We need a powered walking frame that a patient wears: a lower limb rehabilitation exoskeleton for adults who can't walk after a stroke or spinal injury. Clinics want real steps on a real floor, with one therapist behind who can steady the patient, run the session and stop it at once. The patient weighs up to 100 kg and balances on two forearm crutches, which we supply. If the power fails, the patient mustn't sink to the floor, and the therapist must still be able to sit them down.

Targets: 25 kg for the robot and 615 g for each crutch. Four hours on a charge at a mean 70 W, from the 25.55 V lithium packs we already service (our charger gives 29.4 V and 7 A). Steps of up to 500 mm, each taking 1.2 to 2 s, plus sitting down and standing up, so at least 95 degrees of bend at hip and knee. It must fit people measuring 410 to 440 mm from hip to knee and 400 to 450 from knee to ankle, with 360 to 430 mm of room between the robot's legs at the hips. The therapist changes the fit by hand between patients, in minutes. At its widest setting it goes through an 800 mm doorway, crutches aside. It's used indoors all day, hangs from the clinic's overhead gantry between sessions, and has to pass IEC 60601-1 and IEC 80601-2-78.

We'll build 60 a year. Parts and labour should stay under 24,000 euros each. We're a small machine shop with an assembly room and two fitters, and there's 4,000 euros for tooling on the whole product, so please plan around that.

# The design

**What the joints must do**

I start with the patient. In a long step the hip holds a leg out at about 30 degrees. The patient's leg is some 16 kg and the robot's about 8 kg, centred 0.4 m down: 24 x 9.81 x 0.4 x 0.5 = 47 N m. Rising from a chair is worse. About 1,100 N rests on two knees at an arm of 0.2 m, so 110 N m each. In a 1.2 s step the knee opens about 50 degrees in 0.4 s. With a quarter of that time for each ramp, it peaks at 167 degrees a second.

At the ankle, the full 1,000 N on the ball of one foot, 130 mm ahead of the pivot, gives 130 N m.

**Which joints get motors**

Hip and knee need power. A powered ankle would push off better, but the bought parts of one drive already weigh 1.2 kg, so two more put 2.4 kg at the feet, where every step has to swing it. The ankle gets a spring and a stop instead.

For hip and knee I compare a screw actuator along the thigh with a flat rotary drive. The hip turns through 129 degrees, so a lever's useful arm falls to cos 64.5 = 0.43 of its best. With a 45 mm lever, 137 N m would need 7 kN, and the actuator would fill the space where the thigh has to telescope. The flat drive wins: a frameless motor 85 mm across, a size 25 strain wave reducer of 80 to 1, and a slim crossed roller bearing of 90 x 106 x 8. It all fits between side plates 74 mm apart over their outer faces, which keeps the legs well inside the doorway.

The motor gives 1.4 x 80 x 0.75 = 84 N m continuously. The reducer is rated at 63 and peaks at 137, so the reducer sets the limit. At the peak the motor makes 2.3 N m, above its rating, so that lasts only seconds. The speed is 183 degrees a second.

A spring-applied brake on the rotor holds 1.8 x 80 = 144 N m without power, more than the drive can make. A lever sunk in the inner plate frees it while a finger holds it, but sitting a patient down takes all four at once. A hardened 6 mm pin, 40.5 mm from the axis, is the end stop: 137 / 0.0405 = 3.4 kN.

All four joints use the same cartridge; only the output piece with its rim and band differs between hip and knee, besides a cable grommet at the hip and the hole that the stop pin takes. That makes 240 a year, and the price target decides it: one set of fixtures and one bench routine instead of two.

**Setting the leg lengths**

A cam lever alone is quick. Squeezed at 4 kN with friction of 0.2 on two faces, it holds 1.6 kN. One leg can see about 1.5 kN when the heel lands, and a lever set loose holds far less. So each slide also has a sprung latch with square teeth in a rack of 5 mm pitch, and the levers only take up the play. On the thigh, eight teeth bear on lands 3 mm wide and 2 mm deep: 1,500 / 48 = 31 MPa. That gives 11 settings on the thigh and 13 on the shank.

The thigh beam is 36 x 20 mm in 7075. The shank is a 6061 box tube, 50.8 x 31.75 with 3 mm walls, over a milled 7075 slider that also houses the ankle.

**The ankle and foot**

The sole turns 25 degrees toes down and up to 15 up. An M10 screw with a swivelling ball sets the upper stop. It acts 34 to 41 mm from the pin, depending on its setting, so it takes up to 130 / 0.034 = 3.8 kN of its rated 18. The foot and its plate, about 2.5 kg centred 55 mm ahead, need 1.3 N m to keep the toes up. The spring gives 65 N at 40 mm, or 2.6 N m, and a slide adds 5 mm of preload.

The foot plate is 6.35 mm 7075, drilled for a stirrup on either side, so left and right share it. In 7075, the ankle disc and the stirrup would be at an estimated 95 to 98 per cent of what it allows in fatigue. So they're titanium Ti-6Al-4V, with over twice the fatigue strength at 1.6 times the weight, anodised so that they don't gall.

**Holding the leg**

At full knee torque the shank cuff pushes with 137 / 0.164 = 835 N. The bent tube that carries it has an arm of up to 128 mm and a section modulus of 300 mm3, so it sees about 356 MPa. 6061 would yield, so this tube is hardened 42CrMo4. The cuffs close with toothed ladder straps, which the therapist can ratchet quickly.

**From the hips to the trunk**

Each hip hangs on a 38.1 mm tube that slides sideways, driven by a folding crank and an M8 screw. Hip torque twists this tube and leaves it through a key in a long slot. Taken as an open section, the slotted wall of 4.4 mm sees about 226 MPa in shear, so it's 7075. The torque then passes through a milled yoke and chassis to the back slide, shoulder straps and corset. A screw with a barrel handle splays both legs 3 degrees out or 4 in.

**Power and wiring**

Two packs of 3.5 Ah cells hold 2 x 25.55 x 7 = 358 Wh, which is 5.1 h at 70 W. One pack would give half that. They sit in a case of flame-retardant ABS over an aluminium floor. The stop button, under the therapist's palm on the right handle, cuts both the drives and the brake coils. Supply and bus run through the pelvic arm and over the hip to a driver in each joint, with slack at every slide. The tablet faces the therapist on top of the back.

**Making 60 a year**

The tooling money rules out moulds for the covers, so they're printed, most in nylon powder and the battery case in ABS. Most loaded pieces are milled, flat ones are laser-cut. The one mould is a small two-part tool for the rubber tread. Motors, reducers, brakes, bearings, cam levers, buckles and crutch handles are bought.

**Assembly and service**

The drives are built and run on the bench. Each goes into a thigh half, and the halves slide together with the latch held back. The yoke, arms and back unit follow, then each thigh bolts to its arm with two M8 and two M4 screws. The shank column goes over its slider with the latch button held in, and bolts to the knee in the same way. The back's covers, the tablet and the textiles come last. The stator is held by two set screws and the motor's lid, and slides out again for work on the reducer.

**Check against the brief**

- Patient of 100 kg: the sums hold, but it's to be tested. The robot's tightest in fatigue is the mouth of the shank column, which would be at about nine tenths for anodised 6061. Anodising costs 6061 some of its fatigue strength, so the column is masked over its lowest 120 mm, and it must be cycled to show that this is enough. The titanium ankle disc and stirrup are at under half of what they allow. No piece has been cycled.
- Mass, 26.2 kg with crutches: missed. My sum of the pieces is about 30.5 kg. The latches, brakes and ankle stops are part of that, and I'd rather keep them. Titanium instead of 7075 at the ankles accounts for about 0.4 kg of it, and the new brake release may add as much. Each crutch comes to about 608 g, which meets the 615 g, but the right one carries the remote as well and misses it. The lower crutch tube has a 1.2 mm wall, since 1.4 would make the crutch 625 g. With the whole 1,000 N on one hand, 68 mm ahead of the tube, it sees about 105 MPa at its longest, where it leaves the upper tube. The upper tube sees more: at the clip's hole, 44 N m on 295 mm3 and 13 MPa of thrust make about 162 MPa, six tenths of what makes 6061 yield. What the edge of that hole bears in fatigue has still to be worked out, and the crutch still needs a load test. Would you accept about 31 kg, and the remote's weight on top?
- Leg lengths: met, 400 to 450 and 395 to 455 mm.
- Room at the hips: met, 347 to 447 mm between the pads. At the narrowest width the thigh cuffs meet before the full inward splay, and the largest of the three cuff sizes only fits from about 396 mm.
- Bend: met, 108 degrees at the hip and 112 at the knee.
- Step: a leg of 0.81 m swung 30 degrees forward and 15 back gives 0.61 m, met. The 1.2 s pace isn't shown: 167 of the drive's 183 degrees a second leaves 9 per cent, and the knee's motion is assumed. The speed left on nearly empty packs must be worked out, then tested with a patient's load.
- Doorway: met, about 700 mm over the levers with width and splay fully out.
- Four hours: met on paper, to be tested. With 5.7 Ah a pack, new packs would hold only 4 per cent more than it takes, and losses or ageing can eat that. So they have 7 Ah each, in cells of the same size. If a tenth of the 358 Wh is lost on the way, that's still 4.1 h when they've aged to 90 per cent, and then they must be replaced.
- Power failure: the brakes hold 144 N m against the 110 of a half-risen patient, met by rating. Sitting the patient down is missed: there are four release levers, and one therapist has two hands. One lever beside the therapist's handle, clear of a hand that clenches it, must free all four brakes by cable while it's held, with the motors' windings shorted, by relays that close without power, to slow the descent. That lever, the way of its cables and the relays have still to be worked out. No joint or slide may pull a cable and free a brake by itself.
- Changing the fit in minutes: to be timed. By hand: missed, since the thigh cuff's size and the foot's tilt take a hex key. Both need fastenings that fingers can work.
- Gantry: two eyes on the chassis take its straps. To be tested.
- Both standards: to be tested.
- Cost: not costed, nor are the mould and fixtures against the 4,000 euros, or the two fitters' hours for 60 a year. All three must be priced before release. The shared drive, printed covers and single mould serve it.

One more weak spot: the cable loop inside each hip bends to an estimated 9 mm radius near full flexion, where 12 is usual. That's missed, and a wire broken in mid-step locks the leg. How the drum can give the loop room for 12 mm has still to be worked out, and it needs a flex test before release.

The model that follows doesn't have the single brake release, the wider cable loop or the fastenings for fingers yet. No patient should walk in it before the first two are put right, and tested along with the ankle parts, the column and the crutches.

design.py (build123d, millimetres) builds the pieces and their assembly, and ends with product, the parts list, where each made piece names the folder of its shop programs. Its other words: bodies: what moves as one, the first standing still; joins: how the copies of a body hold; joints: a tree, each at 0 in the pose drawn; stops: copies that meet at the end of a range; couples: gears, screws, belts and cables; followers: pushed along until they touch; springs: their two ends; order: each copy with the way it comes from, and how far; show: about six seconds of the product at work; beside: lies by the product; slings: cloth or cord fast to two bodies; carries: the load of its use; yearly: how many are made in a year; spec: the ratings, loads, sizes and flows of such a product; drives: what moves each axis; tools: tool points with their payload; balances: it walks, flies, swims or balances; harnesses: wires and cables with their ends, holds and runs, cut to length; tolerances: datums, sizes and fits that matter, by piece. Part 1 of 5:

FILE: design.py
"""ExoAtlet II gait trainer: back unit, two powered thighs, shanks, sprung feet, straps and two crutches.

The wearer faces -x. Leg pieces are drawn as seen from outside the left leg: X to the rear, Y up, Z outward from the
inside face of the thigh's inner plate. Back pieces are drawn as seen from behind: X across, Y up, Z to the rear from
the axis of the width tubes. Steel screws into metal are set with medium threadlocker.
"""
import math
from collections import defaultdict

from build123d import *


LEFT, RIGHT = 1, -1
SIDES = {LEFT: "left", RIGHT: "right"}
CUT = Mode.SUBTRACT
CENTRE = [(0, 0)]
CLEAR = {2: 2.4, 3: 3.4, 4: 4.5, 5: 5.5, 6: 6.6, 8: 9}  # ISO 273 clearance holes
RIVET_HOLE, RIVET_HEAD, WASHER_T, GUIDE_SLOT = 4.2, 2.4, 1, 6.3
TIGHT, SLIP = {4: 3.98, 5: 4.98, 6: 5.98, 8: 7.98}, {4: 4.02, 5: 5.02}  # reamed for dowels
CLINCH = {5: (6.4, 8.7, 2)}  # clinch nuts: hole, body, height
PITCH = {2: 0.4, 3: 0.5, 4: 0.7, 5: 0.8, 6: 1, 8: 1.25, 10: 1.5}


def polar(r, angle, about=(0, 0)):
    return about[0] + r * math.cos(math.radians(angle)), about[1] + r * math.sin(math.radians(angle))


def circle_of(r, count, first=0):
    return [polar(r, first + 360 * k / count) for k in range(count)]


def pairs(x, *ys):
    return [(s * x, y) for y in ys for s in (-1, 1)]


def sided(hand, points):
    return [(hand * x, y) for x, y in points]


THIGH, SHANK, ANKLE_HEIGHT = 410, 400, 100
THIGH_LEAN, SHANK_LEAN, BACK_LEAN = 4, 3, 11
LEG_Y = 190  # middle plane to the inside of the inner thigh plate
TUBE_AT = (171, 93)  # width tubes, behind and above the hip
LUG_ANGLE = 42  # the hip lug rises to the rear
HIP_FLEXION, HIP_EXTENSION, HIP_POSE = 108, 21, -1.5
KNEE_FLEXION, KNEE_EXTENSION, KNEE_POSE = 112, 2, SHANK_LEAN - THIGH_LEAN
TOES_DOWN, TOES_UP, EVERSION = 25, 15, 5
SPLAY_OUT, SPLAY_IN = 3, 4
THIGH_TRAVEL, SHANK_TRAVEL, WIDTH_TRAVEL = (-10, 40), (-5, 55), (-10, 40)
LENGTH_STEP = 5  # thigh and shank: from tick to tick, and from tooth to tooth
BACK_TRAVEL, CUFF_TRAVEL = 60, (-18, 7)  # right back, the thigh cuff still clears the shank's clamp at the knee's stop

# Joint drive, the same at hips and knees; levels along its axis
INNER_T, INSIDE, OUTER_T = 3.42, 66.5, 4
OUTSIDE = INSIDE + OUTER_T
LID_T, BRAKE_Z, BRAKE_T, BRAKE_D, LINING_T = 2.5, 5.5, 20, 48, 2
BRAKE_DISCS = [BRAKE_Z + BRAKE_T - 3.5 - 3.2 * k for k in range(3)]
STATOR_Z, STACK, MOTOR_D, ROTOR_BORE, WINDING = 9, 13, 85, 51, 5.5
SPLINE_Z, SPLINE_T, CUP_Z, HUB_Z, SLEEVE_Z, SLEEVE_WEB = 40.5, 10, 62.3, 46, 24.2, (26, 28)
RATIO, SHAFT_D, KEY_W, ROTOR_KEY, GENERATOR_KEY = 80, 11, 4, (14, 22.3), (10, 40.2)  # keys: length and level
PARTITION_Z, O_RING_Z, O_RING = 28, 29.75, (66, 1)  # the wall between the greased reducer and the dry motor and brake
SEAL, SEAL_Z, LAND_Z = (14, 20, 3), 30, (29.5, 34.5)
SHAFT_Z, REAR_BEARING_Z, FRONT_BEARING_Z, SENSOR_Z = 4, 7.5, 50, 0.7
FRONT_SEAT_D, REAR_SEAT_D, END_FLOAT = 16.02, 18.99, 0.6  # bearing 688 slides in G7 under a wave washer; 6800 is fast in N7
RING_Z, ROLLER_Z, RING_BORE, RING_D, RING_T = 45.5, 44.75, 90, 106, 8  # face of the output, and crossed roller bearing
NIP = 0.15  # each clamp stands clear of its seat, so that its screws press on the bearing's ring
NOSE_Z, DISH_Z, BOSS_T, NUT_RING_T, CLAMP_RING_Z = ROLLER_Z + RING_T, 66, 5.3, 4.76, 43
HUB_SCREWS, HUB_SCREW_Z, CUP_RELIEF, STOP_SEAT = (180, 270), HUB_Z - 2.7, 0.6, 6.02
FLANGE_D, FLANGE_Z, LEAD_NOTCH_Z, KEYWAY_R, MAGNET_SEAT = 101, 14.5, 8.5, 7.3, (6.1, 2.5)
FLANGE_RELIEFS, PLATE_WINDOWS = (45, 90, 135, 225, 270, 315), ((-32, 44), (62, 52), (132, 52))  # angles; of the windows, start and sweep
STATOR_KEYS, STATOR_KEY_R, STATOR_KEY_Z = (0, 180), 41.5, 11.5  # set screws in the stator's grooves
MOUNT_HOLES = circle_of(46.5, 8, 22.5)
SPLINE_HOLES = circle_of(37.5, 12, 15)
NOSE_SCREWS = circle_of(37.5, 6)
CUP_HOLES = circle_of(15, 8)
CUP_SCREWS, CUP_DOWELS = CUP_HOLES[::2], CUP_HOLES[1::2]
DISH_HOLES = circle_of(57, 12, 15)
DRUM_SCREWS = DISH_HOLES[1::3]
CLAMP_SCREWS = [p for p in DISH_HOLES if p not in DRUM_SCREWS]
BRAKE_HOLES = circle_of(20.5, 4, 45)
RELEASE_AT, RELEASE_SWING, RELEASE_SHAFT = (0, 19), (13, 31), (6, 4.5)  # the brake's hand release: its lever lifted and at rest; its shaft, and that across the flats
RELEASE_L, RELEASE_W, RELEASE_T, RELEASE_Z, RELEASE_PLAY = 60, 9, 1.21, -0.3, 0.1
BORE_GROOVE, SHAFT_GROOVE, REAR_BOSS_Z = (20, 12.42, 1.1), (9.6, 6.68, 0.8), 14.8  # snap rings of the rear bearing: diameter, level, width
SENSOR_HOLES = pairs(13.5, 0)
STOP_R, STOP_D, STOP_BORE, STOP_RIB = 40.5, 6, 5.98, 10
HIP_LUG_TURN = 90 - LUG_ANGLE + THIGH_LEAN  # from the thigh's axis toward the rear
HIP_MID = HIP_LUG_TURN + HIP_POSE - (HIP_FLEXION - HIP_EXTENSION) / 2
KNEE_MID = (KNEE_FLEXION - KNEE_EXTENSION) / 2
STOP_PINS = {(joint, hand): polar(STOP_R, at - hand * mid) for joint, at, mid in (("hip", 90, HIP_MID), ("knee", 270, KNEE_MID)) for hand in SIDES}
LUG = {"hip": (70, 112), "knee": (58, 125)}  # width and reach
LUG_SMALL = {"hip": pairs(24, 86), "knee": pairs(16, 85)}
LUG_LARGE = {"hip": pairs(22, 102), "knee": pairs(16, 107)}
DRUM_R, DRUM_BORE_R, DRUM_Z, DRUM_WEB_Z = 71, 66.5, 11.5, 41
BAND_R, BAND_W, BAND_T, BAND_Z = 69.5, 38, 1, 35
BAND_ARC = {"hip": (36, 136), "knee": (30, 214)}  # from the lug to the strip
STRIP_HOLES, STRIP_T = [(0, -14), (0, 0), (0, 14)], 1.52
CODE_RING, CODE_Z, CODE_POSTS, CODE_POST_W = (122, 130, 3), 37.8, range(30, 360, 60), 8
CODE_R, READER_GAP, READER_T, READER_Y = sum(CODE_RING[:2]) / 4, 0.5, 7, -58
READER_Z = CODE_Z - READER_GAP - READER_T
READER_HOLES = pairs(10.5, READER_Y)
CABLE_Z, TRAY_T, TRACK_R, TIED_Z = 32, 1.2, 59, 7.4
TRAY_TIES, DRIVER_TIE, DRUM_TIE = (-35, 90, 215), (30, -62), (56, 30)  # the drum's: radius, and angle from the lug
DRIVER, DRIVER_Y, DRIVER_Z, BOARD_T = (80, 60), -112, 5, 1.6
DRIVER_HOLES, DRIVER_PEGS = pairs(36, -26, 26), pairs(8, 16.7)
TRAY_HOLES = [(x, y + DRIVER_Y) for x, y in DRIVER_HOLES]

# Thigh case
END_R, WAIST_X, HALF = 73, 49, 200
LEDGE_X, LEDGE_END, LEDGE_Z, SEAM_X, COVER_Y = -19, 24, OUTSIDE - 1, 8, -54
COVER_T, COVER_R, CAP_T, JOINT_PAD_T = 2, 22, 0.91, 3
COVER_SCREWS = [(-11, -60), (-11, -114), (19, -161)]
CAP_SCREWS, PLATE_SCREW = [(13, 60), (13, 23), (13, -44)], (-11, -49)
BEAM_X, BEAM_W, BEAM_T, BEAM_L, BEAM_Z, BEAM_SKIN = -36, 36, 20, 246, 46.3, 4
SPAR_Y, SPAR_L, SPAR_WALL, SPAR_FLOOR = -137, 118, 8, 40.5
SPAR_FRONT = BEAM_X - BEAM_W / 2 - SPAR_WALL
SPAR_FEET = [(SPAR_FRONT + SPAR_WALL / 2, SPAR_Y + k * 50) for k in (-1, 0, 1)]
SPAR_REAR = [(2 * BEAM_X - x, y) for x, y in SPAR_FEET[::2]]
SPAR_DOWELS = [(SPAR_FEET[0][0], SPAR_Y + k * 40) for k in (-1, 1)]
BEAM_SCREWS = [(BEAM_X, SPAR_Y + k * 38) for k in (-1, 1)]
BEAM_TICKS = [((x, y), (x + 4, y)) for y in range(45, 91, LENGTH_STEP) for x in (-11, 7)]
TICK_W, TICK_DEPTH = 0.8, 0.3
MID_Z = (OUTSIDE - INNER_T) / 2
FASCIA_SCREWS = [(SPAR_Y + k * 28, MID_Z) for k in (-1, 1)]
TONGUE_W, TONGUE_END, PUCK_BORE, PUCK_D, PUCK_T = 31, -302, 8.5, 30, 7
CUFF_STUD, GUIDE_SPAN, SPACER_D, SPACER_WALL = (-4, -151), 26, 9.525, 1.5
CUFF_PIN = (CUFF_STUD[0] - GUIDE_SPAN, CUFF_STUD[1])
SLEEVE_SCREWS = [(-35, -193), (18, -193)]

# Shank and ankle
COLUMN_W, COLUMN_T, COLUMN_WALL, COLUMN_TOP, COLUMN_END = 50.8, 31.75, 3, -76, -382
COLUMN_Z = RING_Z - COLUMN_T / 2
COLUMN_TICKS = [((-13, y), (-8, y)) for y in range(-372, -311, LENGTH_STEP)]
COLUMN_PLAY = 0.8  # the box tube's inside stays as drawn, within 0.2 a wall; the levers pull the slider on to the outer wall
STUD_PLAY = COLUMN_PLAY + 0.4  # the slider bears on the walls before its studs touch their slot
MOUTH_R = 12.5  # the loaded corners of the column's cut-outs
SLIDER_W, SLIDER_T = (size - 2 * COLUMN_WALL - COLUMN_PLAY for size in (COLUMN_W, COLUMN_T))
SLIDER_TOP, SLIDER_LEAD_IN, CHEEK_T, CHEEK_TOP = 165, 1, 4.76, 75
SLIDER_Z = RING_Z - COLUMN_WALL
TAIL_TOP, TAIL_BAR, RELIEF_DEPTH = 230, 4, 7  # the slider's braced tail guides it in the column at every length; a relief behind its studs lightens it
TAIL_WINDOW = (SLIDER_W - 2 * TAIL_BAR, TAIL_TOP - TAIL_BAR - SLIDER_TOP)
SHANK_STUDS = [(0, 107), (0, 83)]  # above the ankle
DISC_R, DISC_T, DISC_Z, PIN_D, BUSH_D = 30, 15, 30, 10, 12
PIN_END_D, ANKLE_FLOOR_Z = 8, DISC_Z - DISC_T / 2 - 0.2
HORN_R, HORN_ANGLE, NOSE_R, EYE_R = 42, 22, 6, 25
LOBE_R, LOBE_ANGLE, LOBE_W = 35, 85, 8  # stops the toes going down
SPRING_D, SPRING_WIRE, SPRING_COILS, SPRING_FREE, SPRING_TOP = 14, 1.8, 11, 60, (34, 69)
SPRING_FOOT = polar(NOSE_R, 96, polar(HORN_R, HORN_ANGLE))
SPRING_RISE = math.degrees(math.atan2(SPRING_TOP[1] - SPRING_FOOT[1], SPRING_TOP[0] - SPRING_FOOT[0]))
TENSION_X, TENSION_T, TENSION_W, TENSION_FOOT = 25.7, 6, 14, (39, 4)  # the slide that tensions the spring: face, thickness, width; reach and height of its foot
TENSION_STUD, TENSION_TRAVEL, PILOT, RIB_W, RIB_Y = 104, 5, 5, 10, (89, 116)
KNOB_ANGLE, KNOB_LEVER, KNOB_THREAD, KNOB_GRIP, KNOB_SET_Z = -45, 37, (3, 18), (26, 29, 42), 34
STOP_SCREW_L, SWIVEL = 40, TOES_UP / 2  # the ball in the screw's tip turns so far each way, and lies flat on the striker at every setting
STRIKER, STRIKER_SHANK, STRIKER_AT = (14, 3), (5, 5), (27, 36)  # diameter and height; its face from the pin, along and across its axis
KNOB_TRAVEL = 2 * KNOB_LEVER * math.tan(math.radians(SWIVEL))  # screwed right in, it stops the toes at 0
KNOB_TIP = polar(STRIKER_AT[0] / math.cos(math.radians(SWIVEL)) + KNOB_TRAVEL / 2, KNOB_ANGLE, polar(KNOB_LEVER, KNOB_ANGLE + 90))
KNOB_WALL, KNOB_FACE = (polar(along, KNOB_ANGLE, KNOB_TIP) for along in KNOB_THREAD)
HEEL_LOW, HEEL_REAR, HEEL_SLOPE = polar(-9, KNOB_ANGLE + 90, KNOB_FACE), polar(24.5, KNOB_ANGLE + 90, KNOB_FACE), 119
HEEL_TOP = polar(81.5, HEEL_SLOPE, HEEL_REAR)
CHEEK_SCREWS, CHEEK_TOP_SCREW = [(-13, 48), (10, 63), (68, 13)], (50, 49)
DISC_SEAM, SEAM_CUTTER = (0.8, 1.6, (-70, -15)), 16  # in the rim below the housing: depth, width, and the angles between which it runs
BRACKET_HOLES, BRACKET_T = [(14, 0), (32, 0)], 3.42
TILT_Y, TILT_HEAD, TILT_HOLE, EAR_X = -17, 8, 6.2, -20
SCARF, SCARF_R, SCARF_GAP = [(7, -25), (-5, -47), (-5, -62)], 8, 1.4  # lap of disc and stirrup: each is widest where it is bent most
LAP_X, LOCK_X, LOCK_Y, LOCK_HOLE, LOCK_DEPTH = SCARF[0][0], SCARF[1][0], -54, 8.5, 12  # the screw that locks the tilt
DRAG_SCREW = polar(10, KNOB_ANGLE, KNOB_TIP)
DISC_TICKS = [(polar(EYE_R + 1.5, angle), polar(DISC_R - 1, angle)) for angle in range(240, 256, 5)]
STIRRUP_W, STIRRUP_T, STIRRUP_HEAD, STIRRUP_TAPER, NUT_PLATE_T = 32, DISC_T, 13, (54, 70), 9.53  # its head is thinner, to tilt between slider and cheek

# Length latches: springs hold square teeth in a rack, which bears the wearer however the levers are set
LATCH_TOOTH, RACK_GAP, LATCH_PLAY, LATCH_SPARE = 2.4, 2.7, 0.3, 0.5  # pressed in, the teeth clear the rack by the spare
LATCH_SPRING_D, LATCH_SPRING_WIRE, LATCH_SPRING_COILS, LATCH_SPRING_FREE, LATCH_SPRING_L, LATCH_WELL = 6, 0.6, 7, 18, 14, 6.6
THIGH_TEETH, THIGH_TEETH_X, THIGH_BITE, RACK_DEPTH = [k * LENGTH_STEP / 2 for k in (-3, -1, 1, 3)], (4.2, 7.5), 2, 2.3
THIGH_BOSS, THIGH_BOSS_R, THIGH_FLANGE_T, LATCH_GUIDES = 20, 5, 6.5, [(0, -14.5), (0, 14.5)]
GUIDE_SCREW, CAM_LIFT = (4, 16, 3, 5), THIGH_BITE + LATCH_SPARE  # the screw's shoulder and thread, each across and long
LEVER_REACH, LEVER_D, LEVER_STUD = 90, 8, 40  # the thigh's
SHANK_TEETH, SHANK_TEETH_X, SHANK_BITE = [k * LENGTH_STEP / 2 for k in (-1, 1)], (7.7, 10.8), 2.5
SHANK_LATCH, SHANK_LATCH_R, SHANK_LATCH_Y, SHANK_LATCH_Z = (26, 10, 10), 3.5, 156, RING_Z - COLUMN_T + COLUMN_WALL
LATCH_BUTTON, SHANK_RELEASE = (6, 1.5), SHANK_BITE + LATCH_SPARE  # width, and the middles of its ends; pressed flush, it frees the slider
SHANK_LATCH_TRAVEL = COLUMN_WALL + SHANK_RELEASE + LATCH_SPARE  # right in, the button passes under the column's end
SHANK_LATCH_FLOOR = SHANK_LATCH_Z + SHANK_LATCH[2] + SHANK_LATCH_TRAVEL

# Foot, about the point of the floor under the ankle
FOOT_Y = 140
TOE_X, HEEL_X, SOLE_W, TREAD_T, SOLE_T = -197, 86, 104, 13, 6.35
TAB_X, TAB_W, TAB_R, TAB_Y = (-135, -62, 36), 24, 4, 57
LOOPS = {"Strap loop": (1.9, (32,)), "Heel loop": (3.04, (42, 64))}  # thickness, and levels of the rivets
SOLE_LOOPS, SOLE_RIB_Y, SOLE_SKIN = ("Strap loop", "Strap loop", "Heel loop"), 16.5, 2
LOOP_SCREWS = [(0, -SOLE_RIB_Y), (0, SOLE_RIB_Y)]
TONGUE_X, TONGUE_Y, TONGUE_Z, NECK_R = -48, -10, 3.5, 20  # the stirrup's foot under the plate
STIRRUP_SCREWS, TREAD_RIM, TREAD_FLOOR = [(x, y) for x in (-40, 8) for y in (-18, -42)], 3, TONGUE_Z - 0.2
STRAP_T, STRAP_GAP, HEEL_T = 2, 2, 3
FOOT_STRAPS = {"Toe strap": (38, 32, 15), "Instep strap": (74, 42, 25), "Ankle strap": (120, 30, 58)}  # height, width, lean

# Cuffs: half width, depth of the shell, whole depth, height, straps above and below the middle
CUFFS = {"thigh": (70, 95, 184, 80, 29), "shank": (64, 85, 166, 70, 24)}
SHELL_T, PAD_T, STRAP_W, CUFF_FLAT, THIGH_BEVEL = 3.04, 5, 26, 18, 46
PRONG_W, FORK_ANGLE, FORK_R = 22, 50, 8  # so far round from its crown, the shell forks into a prong for each strap
THIGH_SIZES = {"small": 0, "medium": 10, "large": 20}  # added to the half width; all three come with the robot, and the small one is fitted
LADDER_W, LADDER_LIFT, TOOTH, TOOTH_PITCH, PAWL_X = 20, 4, (2.5, 1), 4, -6
LADDER_TAILS = {"thigh": 75, "shank": 60, "foot": 50}  # beyond the middle of the buckle: so much can be let out
CUFF_SCREWS = pairs(10, 0)
THIGH_CUFF_X, THIGH_CUFF_Z, BAR_T, BAR_W, BAR_TIP, BAR_R, CUFF_NUT_T = 56, -89, 8.5, 32, 20, 32, 6.35
CUFF_TUBE_D, CUFF_TUBE_WALL, CUFF_TUBE_R, CUFF_TUBE_Y = 15.875, 2.4, 32, -152
CUFF_TUBE_FRONT, CUFF_TUBE_X, CUFF_TUBE_IN, SHANK_CUFF_Z = -40, 90, 144, -59
CLAMP_T, CLAMP_L, CLAMP_BORE, CLAMP_STUD_Y, CLAMP_FOOT_Y, SLIT = 22, 32, 16, 13, -12, 1.6
COLUMN_CLAMP_L = 44
COLUMN_CLAMP_SCREWS, CLAMP_TAP_DEPTH = pairs(17, CLAMP_FOOT_Y, CLAMP_STUD_Y), 15  # close to the column's side walls
COLUMN_CLAMP_HOLES = [(x, CUFF_TUBE_Y + y) for x, y in COLUMN_CLAMP_SCREWS]

# Pelvis
ARM_Z, ARM_MID = 17.5, 31.5
WIDTH_TUBE_D, WIDTH_TUBE_BORE, WIDTH_TUBE_Z = 38.1, 28.575, (-162, 40.5)  # turned outside
NUT_WAY = (29.3, -70)  # bored where the nut runs: diameter and end
HOUSING_R, HOUSING_Z, CRANK_D, CRANK_Z, SHELL_WALL = 60, (-6, 76), 76, 80, 2.5
SHELL_SCREWS = [(99, 93.5), (120, 67.5)]
GROMMET_AT, GROMMET_BORE, GROMMET_HOLE = polar(37, 90 + BACK_LEAN, TUBE_AT), 7.5, 10.5
HANDLE_LEAN, HANDLE_OFFSET, HANDLE_D, HANDLE_WALL, HANDLE_FOOT, HANDLE_END = 19, 38, 19.05, 2, -8, 196
GRIP, HEAD_TILT, HEAD_L = (70, 178), 17, 34
CRANK_PIN, CROSS_PIN_Z, CRANK_TURN, CRANK_W, DISC_STACK, THRUST_T = (-25, 75), 56, -14, 14, 1.9, 1.5
SPRING_PIN_D, SPRING_PIN_L, SPRING_PIN_WALL, SPRING_PIN_CHAMFER, SPRING_PIN_SLOT = 3, 24, 0.6, 0.6, 0.36  # ISO 8752
BLOCK_X, BLOCK_L, BLOCK_H, BLOCK_Z = 98, 60, 27, -24
BLOCK_SCREWS = pairs(21, -21.5, 21.5)
WIDTH_KEY, WIDTH_NUT_D, ROD_SEAT_Z, ROD_L = (28, 12), NUT_WAY[0] - 0.15, 51, 190
SPLAY_T, YOKE_T = 7.94, 6.35
SPLAY_Z = BLOCK_Z - SPLAY_T
YOKE_Z = SPLAY_Z - YOKE_T
SPLAY_PIVOT, SPLAY_STUD, SPLAY_SCREW_Z, SPLAY_SPACER_D, SPLAY_SPACER = (98, -62), (48, -98), -13, 15, 36
SPLAY_HOLD, YOKE_SPINE, YOKE_BAR = (98, 39), (42, 58), (42, 58)  # upper hold-down of a splay plate, and the yoke's ribs
SPLAY_NUT_Y, SPLAY_GRIP, SPLAY_THREAD = -34, (35, -49, -21), (7, 36)
SPLAY_NUT_SCREWS = pairs(12, SPLAY_NUT_Y)
RISER_X, RISER_Y, RISER_HOLES, HOIST_T = 90, 72, [(0, -12), (0, 12)], 3.04  # the chassis stands on the yoke on two risers
HOIST_X, HOIST_Z = 106, -22
PELVIS_SCREWS = pairs(36, 50)
GUARD_SCREWS = pairs(18, 0)

# Back
BOX_W, BOX_Y, BOX_Z = 210, (72, 400), (-8, 34)
CHASSIS_T, CHASSIS_WEB, CHASSIS_SKIN, RAIL_X = 15.5, 5, 2, 95  # depth of the rails, the cross webs and the floor under the packs; inside of the rails
CHASSIS_Z = BOX_Z[0] - CHASSIS_T
BOX_SCREWS, BOX_HOLE = pairs(96, 112, 388) + pairs(84, 150), 3.6  # ISO 273 coarse, in the printed cover
PACK, PACK_AT, BATTERY_PAD, BACK_LINER = (70, 135, 37), pairs(37, 150), (130, 110, 2), (160, 150, 16, 20)
BOARD_Z = -2
POWER, POWER_AT, POWER_HOLES = (120, 76), (0, 286), pairs(56, -34, 22) + [(0, -34)]
POWER_PEGS = pairs(53.5, -22.3, -9.7) + pairs(11.9, -31.5) + pairs(20.3, -31.5)
CONTROL, CONTROL_AT, CONTROL_HOLES = (80, 56), (-46, 356), pairs(36, -24, 24)
COMPUTER, COMPUTER_AT, COMPUTER_HOLES = (65, 56), (46, 356), pairs(29, -24.5, 24.5)
BOARD_POSTS = [(a + x, b + y) for (a, b), spots in ((POWER_AT, POWER_HOLES), (CONTROL_AT, CONTROL_HOLES), (COMPUTER_AT, COMPUTER_HOLES)) for x, y in spots]
LAMP_AT, LAMP_PITCH = (0, 22), 6  # charge bar on the controller
COVER_EAR = (374, -17)  # a screw on each side holds the top of the cover to the rail
PANEL_Y, PANEL_Z, EXIT_Y, BACK_TIE = 310, 8, 196, (83, 226)
SLIDE_Y, SLIDE_STUDS, EAR_REACH = (130, 448), pairs(120, 258), 131
SLIDE_PINS = [(x, y + GUIDE_SPAN) for x, y in SLIDE_STUDS]
SLIDE_T, SLIDE_RIB = 5.5, (7, 10)  # the ribs: width and height
SLIDE_Z = CHASSIS_Z - SLIDE_T
SHOULDER_X, SHOULDER_W, SHOULDER_T, SHOULDER_ENDS = 60, 45, 5, (418, 186)
SHOULDER_TAB = (29, SHOULDER_W, STRAP_T)  # webbing that holds the buckle
CORSET_Y, CORSET_HALF, CORSET_DEPTH, CORSET_T = (10, 166), 140, 236, 5
BINDING, BINDING_SWEEP = (14, 1), 40  # the tape on the corset's edges: width and thickness, and its way round the back
CORSET_SCREWS, LINER_SCREWS, LINER_Y = pairs(22, 78), pairs(22, -80), -44
SEAT_SCREW, SEAT_RISE, LAP_Y, LAP_DROP, BELT_Y = (-47, -124), 20, -24, 4, 58
CLOTH_BUSH_D, CLOTH_HOLE, USB_X, USB_TIE_Y = 8, 8.3, -70, 390
LUMBAR_PAD, SEAT_T, BUCKLE_T, BUCKLE_SLOT = (72, 32, 12, 10), 4, 12, 22
TABLET, TABLET_AT, TABLET_TILT = (187, 109, 9), (438, 31), 10
CRADLE_SCREWS, CRADLE_FOOT, COVER_SEAT = pairs(43, 409, 428), (100, 36, 5.5), 3.6
BUTTON_D, SOCKET_D, BUTTON_PLATE, PANEL_T = 16, 12, (16.3, 32, 1.9), 3
BUTTON_Z, BUTTON_SCREWS = HEAD_L - 2.5, pairs(13.4, 0)

# Crutches: levels along the tube from the floor
CRUTCH_TIPS = {LEFT: (-494, -342), RIGHT: (-569, 342)}
CRUTCH_LEAN, CRUTCH_SPREAD = {LEFT: 16.6, RIGHT: 18.4}, 0.5
UPPER_TUBE_D, LOWER_TUBE_D, UPPER_TUBE_WALL, LOWER_TUBE_WALL = 22.225, 19.05, 1.4, 1.2
COLLAR_Z, CLIP_Z, SOCKET_Z, GRIP_Z, CRUTCH_RIVET_Z = 315, 580, 808, 895, 855
UPPER_TUBE_Z, LOWER_TUBE_Z, CRUTCH_STEP = (312, 872), (22, 640), 25
GRIP_RISE, GRIP_L, FOREARM_LEAN, FOREARM_L = 13, 128, 20, 245
REMOTE_L, REMOTE_BOARD, REMOTE_BOARD_Y, REMOTE_KEY_Z = 52, (32, 40), 3, 20
REMOTE_CAP_T, GRIP_BORE, KEY_WELL = 4.4, 19, (9, 1.5)  # each key dips into a well
REMOTE_SCREWS, REMOTE_USB, REMOTE_END_KEY, CELL_Z, CELL_L = [(0, 16), (0, -19)], 4, -9, 34, 69


# Features. Each works on the BuildPart that is open.

def level(z):
    return Plane.XY.offset(z)


def turned(*profile, mode=Mode.ADD):
    """Revolves a profile of (radius, z) about Z."""
    with BuildSketch(Plane.XZ) as section:
        Polygon(*profile, align=None)
    revolve(section.sketch, Axis.Z, mode=mode)


def posts(points, d, z0, z1, plane=Plane.XY, mode=Mode.ADD):
    with BuildSketch(plane.offset(z0)) as spots:
        with Locations(*points):
            Circle(d / 2)
    extrude(spots.sketch, z1 - z0, dir=plane.z_dir, mode=mode)


def holes(points, d, z0, z1, plane=Plane.XY):
    posts(points, d, z0, z1, plane, CUT)


def ring(bore, d, z0, z1):
    turned((bore / 2, z0), (d / 2, z0), (d / 2, z1), (bore / 2, z1))


def countersunk(points, m, face, through, plane=Plane.XY):
    """Clearance holes for ISO 10642 screws whose heads lie at the level face."""
    holes(points, CLEAR[m], face, through, plane)
    head = 1.12 * m
    with Locations(*[plane.location * Pos(x, y, face) * Rot(180 * (through < face), 0, 0) for x, y in points]):
        Cone(head, m / 2, head - m / 2, align=(Align.CENTER, Align.CENTER, Align.MIN), mode=CUT)


def block(x0, x1, y0, y1, z0, z1, r=0, plane=Plane.XY, mode=Mode.ADD):
    with BuildSketch(plane.offset(z0)) as outline:
        with Locations(((x0 + x1) / 2, (y0 + y1) / 2)):
            RectangleRounded(abs(x1 - x0), abs(y1 - y0), r) if r else Rectangle(abs(x1 - x0), abs(y1 - y0))
    extrude(outline.sketch, z1 - z0, dir=plane.z_dir, mode=mode)


def pocket(x0, x1, y0, y1, z0, z1, r=0, plane=Plane.XY):
    block(x0, x1, y0, y1, z0, z1, r, plane, CUT)


def prism(corners, z0, z1, plane=Plane.XY, mode=Mode.ADD):
    """Extrudes an outline of corners (x, y) or (x, y, radius)."""
    with BuildSketch(plane.offset(z0)) as outline:
        Polygon(*[c[:2] for c in corners], align=None)
        for x, y, r in (c for c in corners if len(c) == 3):
            fillet(outline.vertices().sort_by_distance((x, y, 0))[0], r)
    extrude(outline.sketch, z1 - z0, dir=plane.z_dir, mode=mode)


def slot(a, b, width, z0, z1, plane=Plane.XY, mode=CUT):
    with BuildSketch(plane.offset(z0)) as outline:
        SlotCenterPoint(((a[0] + b[0]) / 2, (a[1] + b[1]) / 2), b, width)
    extrude(outline.sketch, z1 - z0, dir=plane.z_dir, mode=mode)


def lofted(sections, mode=Mode.ADD):
    """Lofts through (plane, width, height, corner radius); a radius of None gives an ellipse."""
    faces = []
    for plane, width, height, r in sections:
        with BuildSketch(plane) as section:
            RectangleRounded(width, height, r) if r else Ellipse(width / 2, height / 2)
        faces.append(section.sketch.face())
    loft(faces, mode=mode)


def rack(teeth, travel):
    """Where the teeth stand, at each step of the travel."""
    return sorted({y + step for y in teeth for step in range(travel[0], travel[1] + 1, LENGTH_STEP)})


def handed(hand):
    if hand == RIGHT:
        mirror(about=Plane.YZ, mode=Mode.REPLACE)


def upright(point, angle, z=0):
    """A plane at point whose normal lies in XY at angle, with its y along Z."""
    return Plane((*point, z), x_dir=(*polar(1, angle + 90), 0), z_dir=(*polar(1, angle), 0))


def bends_of(path):
    """For each corner (x, y, radius) of a strip's middle line: where its arc starts, the heading there, its turn and its radius."""
    out = []
    for a, b, c in zip(path, path[1:], path[2:]):
        before, after = (math.degrees(math.atan2(q[1] - p[1], q[0] - p[0])) for p, q in ((a, b), (b, c)))
        turn = (after - before + 180) % 360 - 180
        out.append((polar(-b[2] * math.tan(math.radians(abs(turn) / 2)), before, b), before, turn, b[2]))
    return out


def strip(path, t, width, plane=Plane.XY):
    """A bent strip of thickness t along path, centred on the plane."""
    bends = bends_of(path)
    with BuildSketch(plane) as section:
        with BuildLine():
            ends = []
            for off in (-t / 2, t / 2):
                first = at = polar(off, bends[0][1] + 90, path[0])
                for start, heading, turn, r in bends:
                    way = math.copysign(1, turn)
                    arc = [polar(r - way * off, heading - way * 90 + turn * k / 2, polar(r, heading + way * 90, start)) for k in range(3)]
                    Line(at, arc[0])
                    ThreePointArc(*arc)
                    at = arc[2]
                last = polar(off, heading + turn + 90, path[-1])
                Line(at, last)
                ends.append((first, last))
            for a, b in zip(*ends):
                Line(a, b)
        make_face()
    extrude(section.sketch, width / 2, both=True)


def horseshoe(tips, crown, half, r):
    """A U with its legs along X."""
    return [(tips, -half), (crown, -half, r), (crown, half, r), (tips, half)]


def to_buckle(path, corners=1):
    """One half of a strap: round so many corners of its path, and on to the buckle in the middle of the next straight."""
    a, b = (Vector(corner[:2]) for corner in path[corners:corners + 2])
    end = (a + b - (b - a).normalized() * STRAP_GAP) / 2
    return [*path[:corners + 1], (end.X, end.Y)]


def through_buckle(path, corners, spare):
    """As to_buckle, but it turns out through the buckle's adjuster and lies back along itself, round the last corner and by spare beyond."""
    before, a, b = (Vector(corner[:2]) for corner in path[corners - 1:corners + 2])
    along, back, r = (b - a).normalized(), (before - a).normalized(), 0.8 * path[corners][2]
    out = (along * back.dot(along) - back).normalized() * (BUCKLE_T + STRAP_T + 0.3)
    turn, bend = (a + b) / 2 - along * BUCKLE_SLOT, a + out - along * (STRAP_T + 1)
    end = bend + back * (r * math.tan(math.radians(90 - back.get_angle(along) / 2)) + spare)
    return [*path[:corners + 1], *[(p.X, p.Y, radius) for p, radius in ((turn, 1.6 * STRAP_T), (turn + out, 1.6 * STRAP_T), (bend, r))], (end.X, end.Y)]


def through_ratchet(path, corners, tail):
    """A ladder strap: round so many corners, over the base of the buckle, and on by tail, outside the strap that carries the buckle."""
    (_, before, last, inner), (start, heading, turn, r) = bends_of(path)[corners - 1:corners + 1]
    way, swing, r = math.copysign(1, turn), math.radians(abs(last)), r + LADDER_LIFT
    lifted = (*polar(LADDER_LIFT / math.sin(swing), before, path[corners]), inner - LADDER_LIFT / math.tan(swing) / math.tan(swing / 2))
    tail -= math.dist(start, [(a + b) / 2 for a, b in zip(path[corners][:2], path[corners + 1])])
    wrap = min(math.radians(abs(turn)), (tail - 4) / r)
    corner = polar(r * math.tan(wrap / 2), heading, polar(LADDER_LIFT, heading - way * 90, start))
    return [*path[:corners], lifted, (*corner, r), polar(r * math.tan(wrap / 2) + tail - r * wrap, heading + way * math.degrees(wrap), corner)]


def length_of(path):
    chords = sum(math.dist(a[:2], b[:2]) for a, b in zip(path, path[1:]))
    return chords - sum(r * (2 * math.tan(math.radians(abs(turn) / 2)) - math.radians(abs(turn))) for start, heading, turn, r in bends_of(path))


def station(path, along):
    """The point and the heading so far along a strip's middle line."""
    at = path[0]
    for start, heading, turn, r in bends_of(path):
        if along <= math.dist(at, start):
            break
        along -= math.dist(at, start)
        swept = math.copysign(min(abs(turn), math.degrees(along / r)), turn)
        at = polar(2 * r * math.sin(math.radians(abs(swept) / 2)), heading + swept / 2, start)
        along, heading = along - r * math.radians(abs(swept)), heading + swept
        if swept != turn:
            break
    return polar(along, heading, at), heading


# Standard parts

def make_screw(kind, d, length):
    r, tip = d / 2, min(0.12 * d, 0.6)
    shank = [(r, tip - length), (r - tip, -length), (0, -length)]
    with BuildPart() as screw:
        if kind == "Cap":  # ISO 4762
            head, top, key = {2: 3.8, 3: 5.5, 4: 7, 5: 8.5, 6: 10, 8: 13}[d] / 2, d, {2: 1.5, 3: 2.5, 4: 3, 5: 4, 6: 5, 8: 6}[d]
            turned((0, top), (0.9 * head, top), (head, 0.9 * top), (head, 0), (r, 0), *shank)
        elif kind == "Button":  # ISO 7380
            head, top, key = {3: 5.7, 4: 7.6, 5: 9.5, 6: 10.5, 8: 14}[d] / 2, 0.55 * d, {3: 2, 4: 2.5, 5: 3, 6: 4, 8: 5}[d]
            turned((0, top), (0.46 * head, top), (0.88 * head, 0.45 * top), (head, 0.15 * top), (head, 0), (r, 0), *shank)
        elif kind == "Flat":  # ISO 10642
            top, key = 0, {2: 1.3, 3: 2, 4: 2.5, 5: 3, 6: 4}[d]
            turned((0, 0), (1.12 * d, 0), (r, -0.62 * d), *shank)
        elif kind == "Set":  # ISO 4026
            top, key = 0, r
            turned((0, 0), (r, 0), *shank)
        else:  # thread-forming, pan head
            head, top, key = 0.95 * d, 0.83 * d, 0.6 * d
            turned((0, top), (0.65 * head, top), (head, 0.58 * top), (head, 0), (r, 0), (r, 0.8 * d - length), (0.1 * d, -length), (0, -length))
        with BuildSketch(level(top)):
            RegularPolygon(key / 2, 6, major_radius=False)
        extrude(amount=-0.42 * d, mode=CUT)
    return screw.part


def make_ring(bore, d, length, start=0):
    """Washers, bushes, spacers, inserts and the rings of bearings."""
    with BuildPart() as part:
        ring(bore, d, start, start + length)
    return part.part


def make_snap_ring(bore, d, t, start):
    with BuildPart() as clip:
        ring(bore, d, start, start + t)
        pocket(0, d, -d / 10, d / 10, start, start + t)
    return clip.part


def make_pin(d, length, start=0):
    """Dowels, magnets and threaded rod."""
    with BuildPart() as pin:
        posts(CENTRE, d, start, start + length)
        chamfer(pin.edges().filter_by(GeomType.CIRCLE), 0.3)
    return pin.part


def make_stop_pin():
    r, lead, length = STOP_D / 2 + 0.005, 1.2, 16  # ISO 8734, m6
    with BuildPart() as pin:
        turned((0, 0), (r - lead * math.tan(math.radians(15)), 0), (r, lead), (r, length), (0, length))
        fillet(pin.edges().filter_by(GeomType.CIRCLE).sort_by(Axis.Z)[-1], 0.08 * STOP_D)
    return pin.part


def make_rivet(grip):
    with BuildPart() as rivet:
        turned((0, RIVET_HEAD), (1.6, 2.1), (2.9, 1.2), (3.5, 0), (2, 0), (2, -grip), (3.5, -grip), (2.9, -grip - 1.2), (1.6, -grip - 2.1), (0, -grip - RIVET_HEAD))
    return rivet.part


def make_clinch_nut(d):
    hole, body, height = CLINCH[d]
    with BuildPart() as nut:
        turned((d / 2, -0.9), (hole / 2, -0.9), (hole / 2, 0), (body / 2, 0), (body / 2, height), (d / 2, height))
    return nut.part


def make_grommet(wall):
    bore, seat = GROMMET_BORE / 2, GROMMET_HOLE / 2
    with BuildPart() as grommet:
        turned((bore, -1.2), (seat + 1, -1.2), (seat + 1, 0), (seat, 0), (seat, wall), (seat + 1, wall), (seat + 1, wall + 1.2), (bore, wall + 1.2))
    return grommet.part


def cam_size(d):
    """Radius of a lever's cam, and the level of its middle."""
    return d + 1.5, d + 4.5


def cam_and_blade(reach, d):
    cam, axle = cam_size(d)
    blade = [(0.05, axle + 3, 12, 6), (0.25, axle + 4, 13, 5.5), (0.5, axle + 1.5, 15, 5), (0.74, axle - 1, 20, 5), (0.92, axle - 1.5, 17, 4.5), (1, axle - 1, 7, 3)]
    lofted([(Plane((reach * f, 0, z), x_dir=(0, 1, 0), z_dir=(1, 0, 0)), w * (1 + (d - 6) * f / 6) * cam / 7.5, t * d / 6, None) for f, z, w, t in blade])
    posts([(0, axle)], 2 * cam, -cam, cam, Plane.XZ)


def make_cam_lever(reach, d, stud):
    """Quick-release lever, shut: saddle washer, forked cam on its barrel, stud and spoon-shaped blade."""
    cam, axle = cam_size(d)
    with BuildPart() as lever:
        cam_and_blade(reach, d)
        pocket(-cam, 1, -d / 2 - 0.2, d / 2 + 0.2, 4, 3 * cam)
        posts([(0, axle)], cam + 1, -cam - 0.4, cam + 0.4, Plane.XZ)
        turned((0, -stud), (d / 2 - 0.5, -stud), (d / 2, 0.5 - stud), (d / 2, 0), (cam + 1, 0), (cam + 1, 4), (d / 2 - 0.5, 4), (d / 2 - 0.5, axle), (0, axle))
    return lever.part


CAM_R, CAM_Z = cam_size(LEVER_D)
BARREL_D, BARREL_Z, NECK_D, SADDLE_T = CAM_R + 1, CAM_Z + CAM_LIFT / 2, LEVER_D - 1, CAM_Z - CAM_R


def make_thigh_lever():
    """Its cam is eccentric on the barrel: laid right over, it lets the stud be pressed in by the lift."""
    with BuildPart() as lever:
        cam_and_blade(LEVER_REACH, LEVER_D)
        pocket(-CAM_R, NECK_D / 2, -LEVER_D / 2 - 0.2, LEVER_D / 2 + 0.2, 0, 3 * CAM_R)
        holes([(0, BARREL_Z)], BARREL_D + 0.1, -CAM_R, CAM_R, Plane.XZ)
    return lever.part


def make_lever_stud():
    r = LEVER_D / 2
    with BuildPart() as stud:
        turned((0, -LEVER_STUD), (r - 0.5, -LEVER_STUD), (r, 0.5 - LEVER_STUD), (r, SADDLE_T), (NECK_D / 2, SADDLE_T), (NECK_D / 2, BARREL_Z), (0, BARREL_Z))
        posts([(0, BARREL_Z)], BARREL_D, -CAM_R - 0.4, CAM_R + 0.4, Plane.XZ)
    return stud.part


def make_shoulder_screw(d, length, m, threaded):
    with BuildPart() as screw:
        turned((0, length + 3), (3.2, length + 3), (3.5, length + 2.7), (3.5, length), (d / 2, length), (d / 2, 0), (m / 2, 0), (m / 2, 0.3 - threaded), (m / 2 - 0.3, -threaded), (0, -threaded))
        with BuildSketch(level(length + 3)):
            RegularPolygon(1, 6, major_radius=False)
        extrude(amount=-1.5, mode=CUT)
    return screw.part


def make_ratchet_buckle():
    with BuildPart() as buckle:
        prism([(-15, 0), (15, 0), (15, 7, 3), (4, 15, 5), (-15, 9, 3)], -13, 13, Plane.XZ)
        pocket(-16, 16, -11, 11, 2, 16)
        posts([(3, 9)], 8, -11, 11, Plane.XZ)
        prism([(1, 11), (24, 17), (24, 19.5), (0, 14.5)], -10, 10, Plane.XZ)
        prism([(PAWL_X - 1.4, LADDER_LIFT), (PAWL_X, LADDER_LIFT), (PAWL_X, 6), (-9, 10), (-20, 13), (-20, 11), (-12, 6.5)], -11, 11, Plane.XZ)  # pawl
    return buckle.part


def make_ladder(path, tail, eye):
    """Riveted at eye from its start; one of its teeth stands against the pawl."""
    length, way, (base, height) = length_of(path), math.copysign(1, bends_of(path)[0][2]), TOOTH
    pawl = length - tail + PAWL_X
    with BuildPart() as ladder:
        strip(path, STRAP_T, LADDER_W)
        with BuildSketch():
            for k in range(math.ceil((eye + 16 - pawl) / TOOTH_PITCH), int((length - pawl) / TOOTH_PITCH)):
                at, heading = station(path, pawl + k * TOOTH_PITCH)
                corners = [(0, 0), (0, STRAP_T / 2 + height), (0.5, STRAP_T / 2 + height), (base, STRAP_T / 2 - 0.2)]
                Polygon(*[polar(up, heading - way * 90, polar(on, heading, at)) for on, up in corners[::int(way)]], align=None)
        extrude(amount=LADDER_W / 2 - 1.5, both=True)
        at, heading = station(path, eye)
        holes(CENTRE, RIVET_HOLE, -STRAP_T, STRAP_T, upright(at, heading + 90))
    return ladder.part


def make_belt_buckle():
    with BuildPart() as buckle:
        block(-30, 30, -29, 29, 0, BUCKLE_T, 4)
        chamfer(buckle.edges().group_by(Axis.Z)[-1], 2.5)
        holes([(0, -36), (0, 36)], 28, 0, BUCKLE_T)
        for s in (-1, 1):
            pocket(s * (BUCKLE_SLOT - STRAP_T / 2), s * (BUCKLE_SLOT + 3), -25.3, 25.3, 0, BUCKLE_T)  # adjuster
            pocket(-18, 18, s * 3, s * 30, 2.5, 9)  # room for the prongs
    return buckle.part


# Joint drive

def keyed_bore(z0, z1):
    holes(CENTRE, SHAFT_D, z0, z1)
    pocket(0, KEYWAY_R, -KEY_W / 2, KEY_W / 2, z0, z1)  # DIN 6885


def make_stator():
    top = STATOR_Z + STACK
    with BuildPart() as stator:
        ring(63, MOTOR_D, STATOR_Z, top)
        with Locations((0, 0, STATOR_Z + STACK / 2)), PolarLocations(31.5, 18):
            Box(2.4, 1.2, STACK, mode=CUT)
        for angle in STATOR_KEYS:
            pocket(-1.55, 1.55, STATOR_Z, top, STATOR_KEY_R, MOTOR_D, plane=upright((0, 0), angle))
        for z, way in ((STATOR_Z, -1), (top, 1)):  # end windings
            turned((32.8, z), (40.3, z), (40.3, z + way * 4), (38.8, z + way * WINDING), (34.3, z + way * WINDING), (32.8, z + way * 4))
    return stator.part


def make_rotor():
    with BuildPart() as rotor:
        ring(ROTOR_BORE, 61.8, STATOR_Z - 2, STATOR_Z + STACK + 2)
        with Locations((0, 0, STATOR_Z + STACK / 2)), PolarLocations(30.9, 20):
            Box(5, 0.5, STACK + 4, mode=CUT)  # between the magnets
    return rotor.part


def make_circular_spline():
    with BuildPart() as spline:
        ring(63.6, MOTOR_D, SPLINE_Z - SPLINE_T, SPLINE_Z)
        chamfer(spline.edges().filter_by(GeomType.CIRCLE).group_by(SortBy.RADIUS)[-1], 0.5)
        holes(SPLINE_HOLES, CLEAR[4], 0, SPLINE_Z)
    return spline.part


def make_flexspline():
    mouth = SPLINE_Z - SPLINE_T
    with BuildPart() as cup:
        turned((10, CUP_Z), (20, CUP_Z), (20, CUP_Z - 0.4), (28.5, CUP_Z - 0.4), (31.1, CUP_Z - 3), (31.1, SPLINE_Z + 0.8), (31.5, SPLINE_Z), (31.5, mouth),
               (30.4, mouth), (30.4, CUP_Z - 3.4), (28.1, CUP_Z - 1.1), (20, CUP_Z - 1.1), (20, CUP_Z - BOSS_T), (10, CUP_Z - BOSS_T))
        holes(CUP_SCREWS, CLEAR[5], SPLINE_Z, CUP_Z)
        holes(CUP_DOWELS, SLIP[5], SPLINE_Z, CUP_Z)
    return cup.part

def make_wave_generator():
    face = SPLINE_Z - SPLINE_T + 0.3
    with BuildPart() as plug:
        turned((0, LAND_Z[1]), (12.8, LAND_Z[1]), (12.8, face), (24.3, face), (24.3, face + 2), (27.8, face + 2), (27.8, face), (30.2, face), (30.2, SPLINE_Z),
               (12.5, SPLINE_Z), (12.5, HUB_Z), (0, HUB_Z))
        keyed_bore(LAND_Z[1], HUB_Z)
        for angle in HUB_SCREWS:
            holes(CENTRE, 4, 0, 13, upright((0, 0), angle, HUB_SCREW_Z))
    return plug.part


def make_brake_body():
    with BuildPart() as brake:
        ring(23.4, BRAKE_D, BRAKE_Z, BRAKE_Z + BRAKE_T)
        for z in BRAKE_DISCS:
            holes(CENTRE, 38, z - 0.1, z + LINING_T + 0.1)
        holes(BRAKE_HOLES, 3, BRAKE_Z, BRAKE_Z + 8)
        holes([RELEASE_AT], RELEASE_SHAFT[0] + 0.06, BRAKE_Z, BRAKE_Z + 8)
    return brake.part


def make_brake_cam():
    """Turned, it draws the armature off the discs; the brake's springs turn it back."""
    (d, flats), end = RELEASE_SHAFT, RELEASE_Z - RELEASE_T + 0.1
    with BuildPart() as cam:
        posts(CENTRE, d, end, BRAKE_Z + 8)
        for s in (-1, 1):
            pocket(-d, d, s * flats / 2, s * d, end, RELEASE_Z)
        holes(CENTRE, 3, end, BRAKE_Z)
    return cam.part


RELEASE_PATH = [(-6, 0), (RELEASE_L, 0, 1.5 * RELEASE_T), (RELEASE_L, 5.4)]


def make_release_lever():
    """Frees the joint without power for as long as a finger holds its tab. It lies sunk in the inner plate, under the pad."""
    d, flats = (size + RELEASE_PLAY for size in RELEASE_SHAFT)
    with BuildPart() as lever:
        strip(RELEASE_PATH, RELEASE_T, RELEASE_W)
        with BuildSketch(Plane.XZ):
            Circle(d / 2)
            Rectangle(2 * d, flats, mode=Mode.INTERSECT)
        extrude(amount=RELEASE_T, both=True, mode=CUT)
    return lever.part


def make_brake_disc():
    foot = REAR_BEARING_Z + 5
    with BuildPart() as disc:
        turned((0, foot), (6.4, foot), (6.4, REAR_BOSS_Z + 0.4), (9.5, REAR_BOSS_Z + 0.4), (9.5, SLEEVE_Z), (0, SLEEVE_Z))
        for z in BRAKE_DISCS:
            posts(CENTRE, 37, z, z + LINING_T)
        keyed_bore(foot, SLEEVE_Z)
    return disc.part


def make_reader():
    with BuildPart() as reader:
        block(-13.5, 13.5, READER_Y - 5, READER_Y + 5, READER_Z, READER_Z + 3, 2)
        block(-6, 6, -CODE_R, READER_Y + 5, READER_Z, READER_Z + READER_T - 2)
        block(-6, 6, -CODE_R - 2.5, -CODE_R + 2.5, READER_Z, READER_Z + READER_T, 1)  # sensing face, under the middle of the track
        holes(READER_HOLES, CLEAR[2], READER_Z, READER_Z + 3)
    return reader.part


def make_key(length, z):
    with BuildPart() as key:
        slot((0, z - (length - KEY_W) / 2), (0, z + (length - KEY_W) / 2), KEY_W, 3, 3 + KEY_W, Plane.YZ, Mode.ADD)
    return key.part


def make_shaft_seal():
    shaft, bore, top = SEAL[0] / 2, SEAL[1] / 2 + 0.04, SEAL_Z + SEAL[2]
    with BuildPart() as seal:  # its lip points toward the grease
        turned((shaft + 0.8, SEAL_Z), (bore, SEAL_Z), (bore, top), (bore - 1.2, top), (bore - 1.2, SEAL_Z + 1.2), (shaft + 1.3, SEAL_Z + 1.2), (shaft + 0.7, top - 0.3), (shaft, top - 0.3), (shaft, top - 0.8))
    return seal.part


def make_o_ring():
    with BuildPart() as seal:
        with Locations((0, 0, (O_RING_Z + SPLINE_Z - SPLINE_T) / 2)):
            Torus(sum(O_RING) / 2, O_RING[1] / 2)
    return seal.part


def make_seal_plate():
    """Shuts the reducer's grease off from the motor and the brake."""
    rim, groove, face, top = MOTOR_D / 2 - 0.02, O_RING[0] / 2 + O_RING[1], SPLINE_Z - SPLINE_T, SEAL_Z + SEAL[2]
    with BuildPart() as plate:
        turned((0, PARTITION_Z), (rim, PARTITION_Z), (rim, face), (groove, face), (groove, O_RING_Z), (12, O_RING_Z), (12, top + 1), (0, top + 1))
        holes(CENTRE, 58, PARTITION_Z, PARTITION_Z + 0.5)
        holes(CENTRE, SEAL[1], PARTITION_Z, top)
        holes(CENTRE, SEAL[0] + 3, top, top + 1)
        countersunk(SPLINE_HOLES, 4, PARTITION_Z, face)
    return plate.part


def make_motor_housing():
    bore, seat, flange, end = MOTOR_D / 2 + 0.02, RING_BORE / 2, FLANGE_D / 2, NOSE_Z - NIP
    with BuildPart() as housing:
        turned((bore + 0.5, LID_T), (flange, LID_T), (flange, FLANGE_Z), (44.7, FLANGE_Z), (44.7, ROLLER_Z - 3), (46.3, ROLLER_Z - 3), (46.3, ROLLER_Z), (seat, ROLLER_Z),
               (seat, end - 0.5), (seat - 0.5, end), (33, end), (33, SPLINE_Z), (bore, SPLINE_Z), (bore, LID_T + 0.5))
        holes(MOUNT_HOLES, 4, LID_T, LID_T + 8.5)
        holes(SPLINE_HOLES + NOSE_SCREWS, 4, SPLINE_Z, end)
        holes(STOP_PINS.values(), STOP_BORE, ROLLER_Z - 1, end)
        for angle in STATOR_KEYS:
            holes(CENTRE, 3, STATOR_KEY_R, flange, upright((0, 0), angle, STATOR_KEY_Z))
        for angle in FLANGE_RELIEFS:
            pocket(44.8, FLANGE_D, -14, 14, 0, FLANGE_Z, 5, Plane.XY.rotated((0, 0, angle)))
        pocket(-9, 9, -flange - 1, -38, 0, LEAD_NOTCH_Z)  # way out for the leads
    return housing.part


def make_adapter_ring():
    with BuildPart() as spacer:
        ring(82.8, MOTOR_D - 0.1, STATOR_Z + STACK, PARTITION_Z)
    return spacer.part


def make_motor_lid():
    spigot, seat, top = MOTOR_D / 2 - 0.04, REAR_SEAT_D / 2, STATOR_Z - 0.1  # the spigot keeps the stator in
    with BuildPart() as lid:
        turned((7.5, 0), (FLANGE_D / 2, 0), (FLANGE_D / 2, LID_T), (spigot, LID_T), (spigot, top), (41, top), (41, LID_T), (24, LID_T), (24, BRAKE_Z),
               (11.5, BRAKE_Z), (11.5, REAR_BOSS_Z), (seat, REAR_BOSS_Z), (seat, REAR_BEARING_Z), (7.5, REAR_BEARING_Z))
        holes(CENTRE, *BORE_GROOVE[:2], sum(BORE_GROOVE[1:]))
        holes([RELEASE_AT], CLEAR[6], 0, BRAKE_Z)
        pocket(-17.5, 17.5, -5.5, 5.5, 0, SENSOR_Z + 1, 2.5)
        pocket(-7.5, 7.5, -20, 9, 0, SENSOR_Z + 1, 2.5)
        pocket(-7.5, 7.5, -60, -12.5, 0, top, 2.5)  # way out for the leads
        holes(SENSOR_HOLES, 2, 0, BRAKE_Z)
        holes(MOUNT_HOLES, CLEAR[4], 0, LID_T)
        countersunk(BRAKE_HOLES, 3, 0, BRAKE_Z)
    return lid.part


def make_rotor_shaft():
    r, land, rear, end = SHAFT_D / 2 - 0.01, SEAL[0] / 2, REAR_BEARING_Z + 5, FRONT_BEARING_Z + 5
    large, small = 10.01 / 2, 8.009 / 2  # bearing seats, m5
    with BuildPart() as shaft:
        turned((0, SHAFT_Z), (4.6, SHAFT_Z), (large, SHAFT_Z + 0.4), (large, rear), (r, rear), (r, LAND_Z[0]), (land - 0.5, LAND_Z[0]), (land, LAND_Z[0] + 1.2), (land, LAND_Z[1]), (r, LAND_Z[1]),
               (r, HUB_Z), (5, HUB_Z + 1), (5, FRONT_BEARING_Z), (small, FRONT_BEARING_Z), (small, end - 0.4), (3.6, end), (0, end))
        holes(CENTRE, MAGNET_SEAT[0], SHAFT_Z, SHAFT_Z + MAGNET_SEAT[1])
        d, z, width = SHAFT_GROOVE
        turned((d / 2, z), (r, z), (r, z + width), (d / 2, z + width), mode=CUT)
        for key in (ROTOR_KEY, GENERATOR_KEY):
            add(make_key(*key), mode=CUT)
    return shaft.part


def make_rotor_sleeve():
    """Carries the magnet ring round the brake."""
    cup, seat, shoulder, (low, high) = BRAKE_D / 2 + 0.4, ROTOR_BORE / 2 - 0.02, STATOR_Z + STACK + 2, SLEEVE_WEB
    with BuildPart() as sleeve:
        turned((0, low), (cup, low), (cup, 12), (seat - 0.4, 12), (seat, 12.4), (seat, shoulder), (27.5, shoulder), (27.5, high), (0, high))
        posts(CENTRE, SEAL[1] - 1, SLEEVE_Z, LAND_Z[0])
        keyed_bore(SLEEVE_Z, LAND_Z[0])
    return sleeve.part


def make_nose_ring():
    """Clamps the output bearing, and backs the stop pin close under its load."""
    with BuildPart() as clamp:
        ring(65, 95, NOSE_Z, NOSE_Z + INNER_T)
        countersunk(NOSE_SCREWS, 4, NOSE_Z + INNER_T, NOSE_Z)
        holes(STOP_PINS.values(), STOP_SEAT, NOSE_Z, NOSE_Z + INNER_T)
    return clamp.part


def make_clamp_ring():
    """Centred on the output bearing, which it clamps; its stepped posts centre the encoder ring."""
    shoulder = CODE_Z + CODE_RING[2]
    with BuildPart() as clamp:
        for angle in CODE_POSTS:
            block(-CODE_POST_W / 2, CODE_POST_W / 2, CODE_Z + 0.7, CLAMP_RING_Z, 58.5, CODE_R + 1, plane=upright((0, 0), angle))
        turned((0, CODE_Z), (CODE_RING[0] / 2 - 0.02, CODE_Z), (CODE_RING[0] / 2 - 0.02, shoulder), (CODE_R, shoulder), (CODE_R, CLAMP_RING_Z), (0, CLAMP_RING_Z), mode=Mode.INTERSECT)
        ring(RING_D - 4, 2 * CODE_R, CLAMP_RING_Z, RING_Z - NIP)
        holes(CENTRE, RING_D + 0.04, ROLLER_Z, RING_Z)
        holes(DISH_HOLES, CLEAR[3], 0, RING_Z)
    return clamp.part


def make_nut_ring():
    with BuildPart() as nuts:
        ring(20.4, 39.5, CUP_Z - BOSS_T - NUT_RING_T, CUP_Z - BOSS_T)
        holes(circle_of(23, 4, 45), 19, 0, CUP_Z)
        holes(CUP_SCREWS, 5, 0, CUP_Z)
    return nuts.part
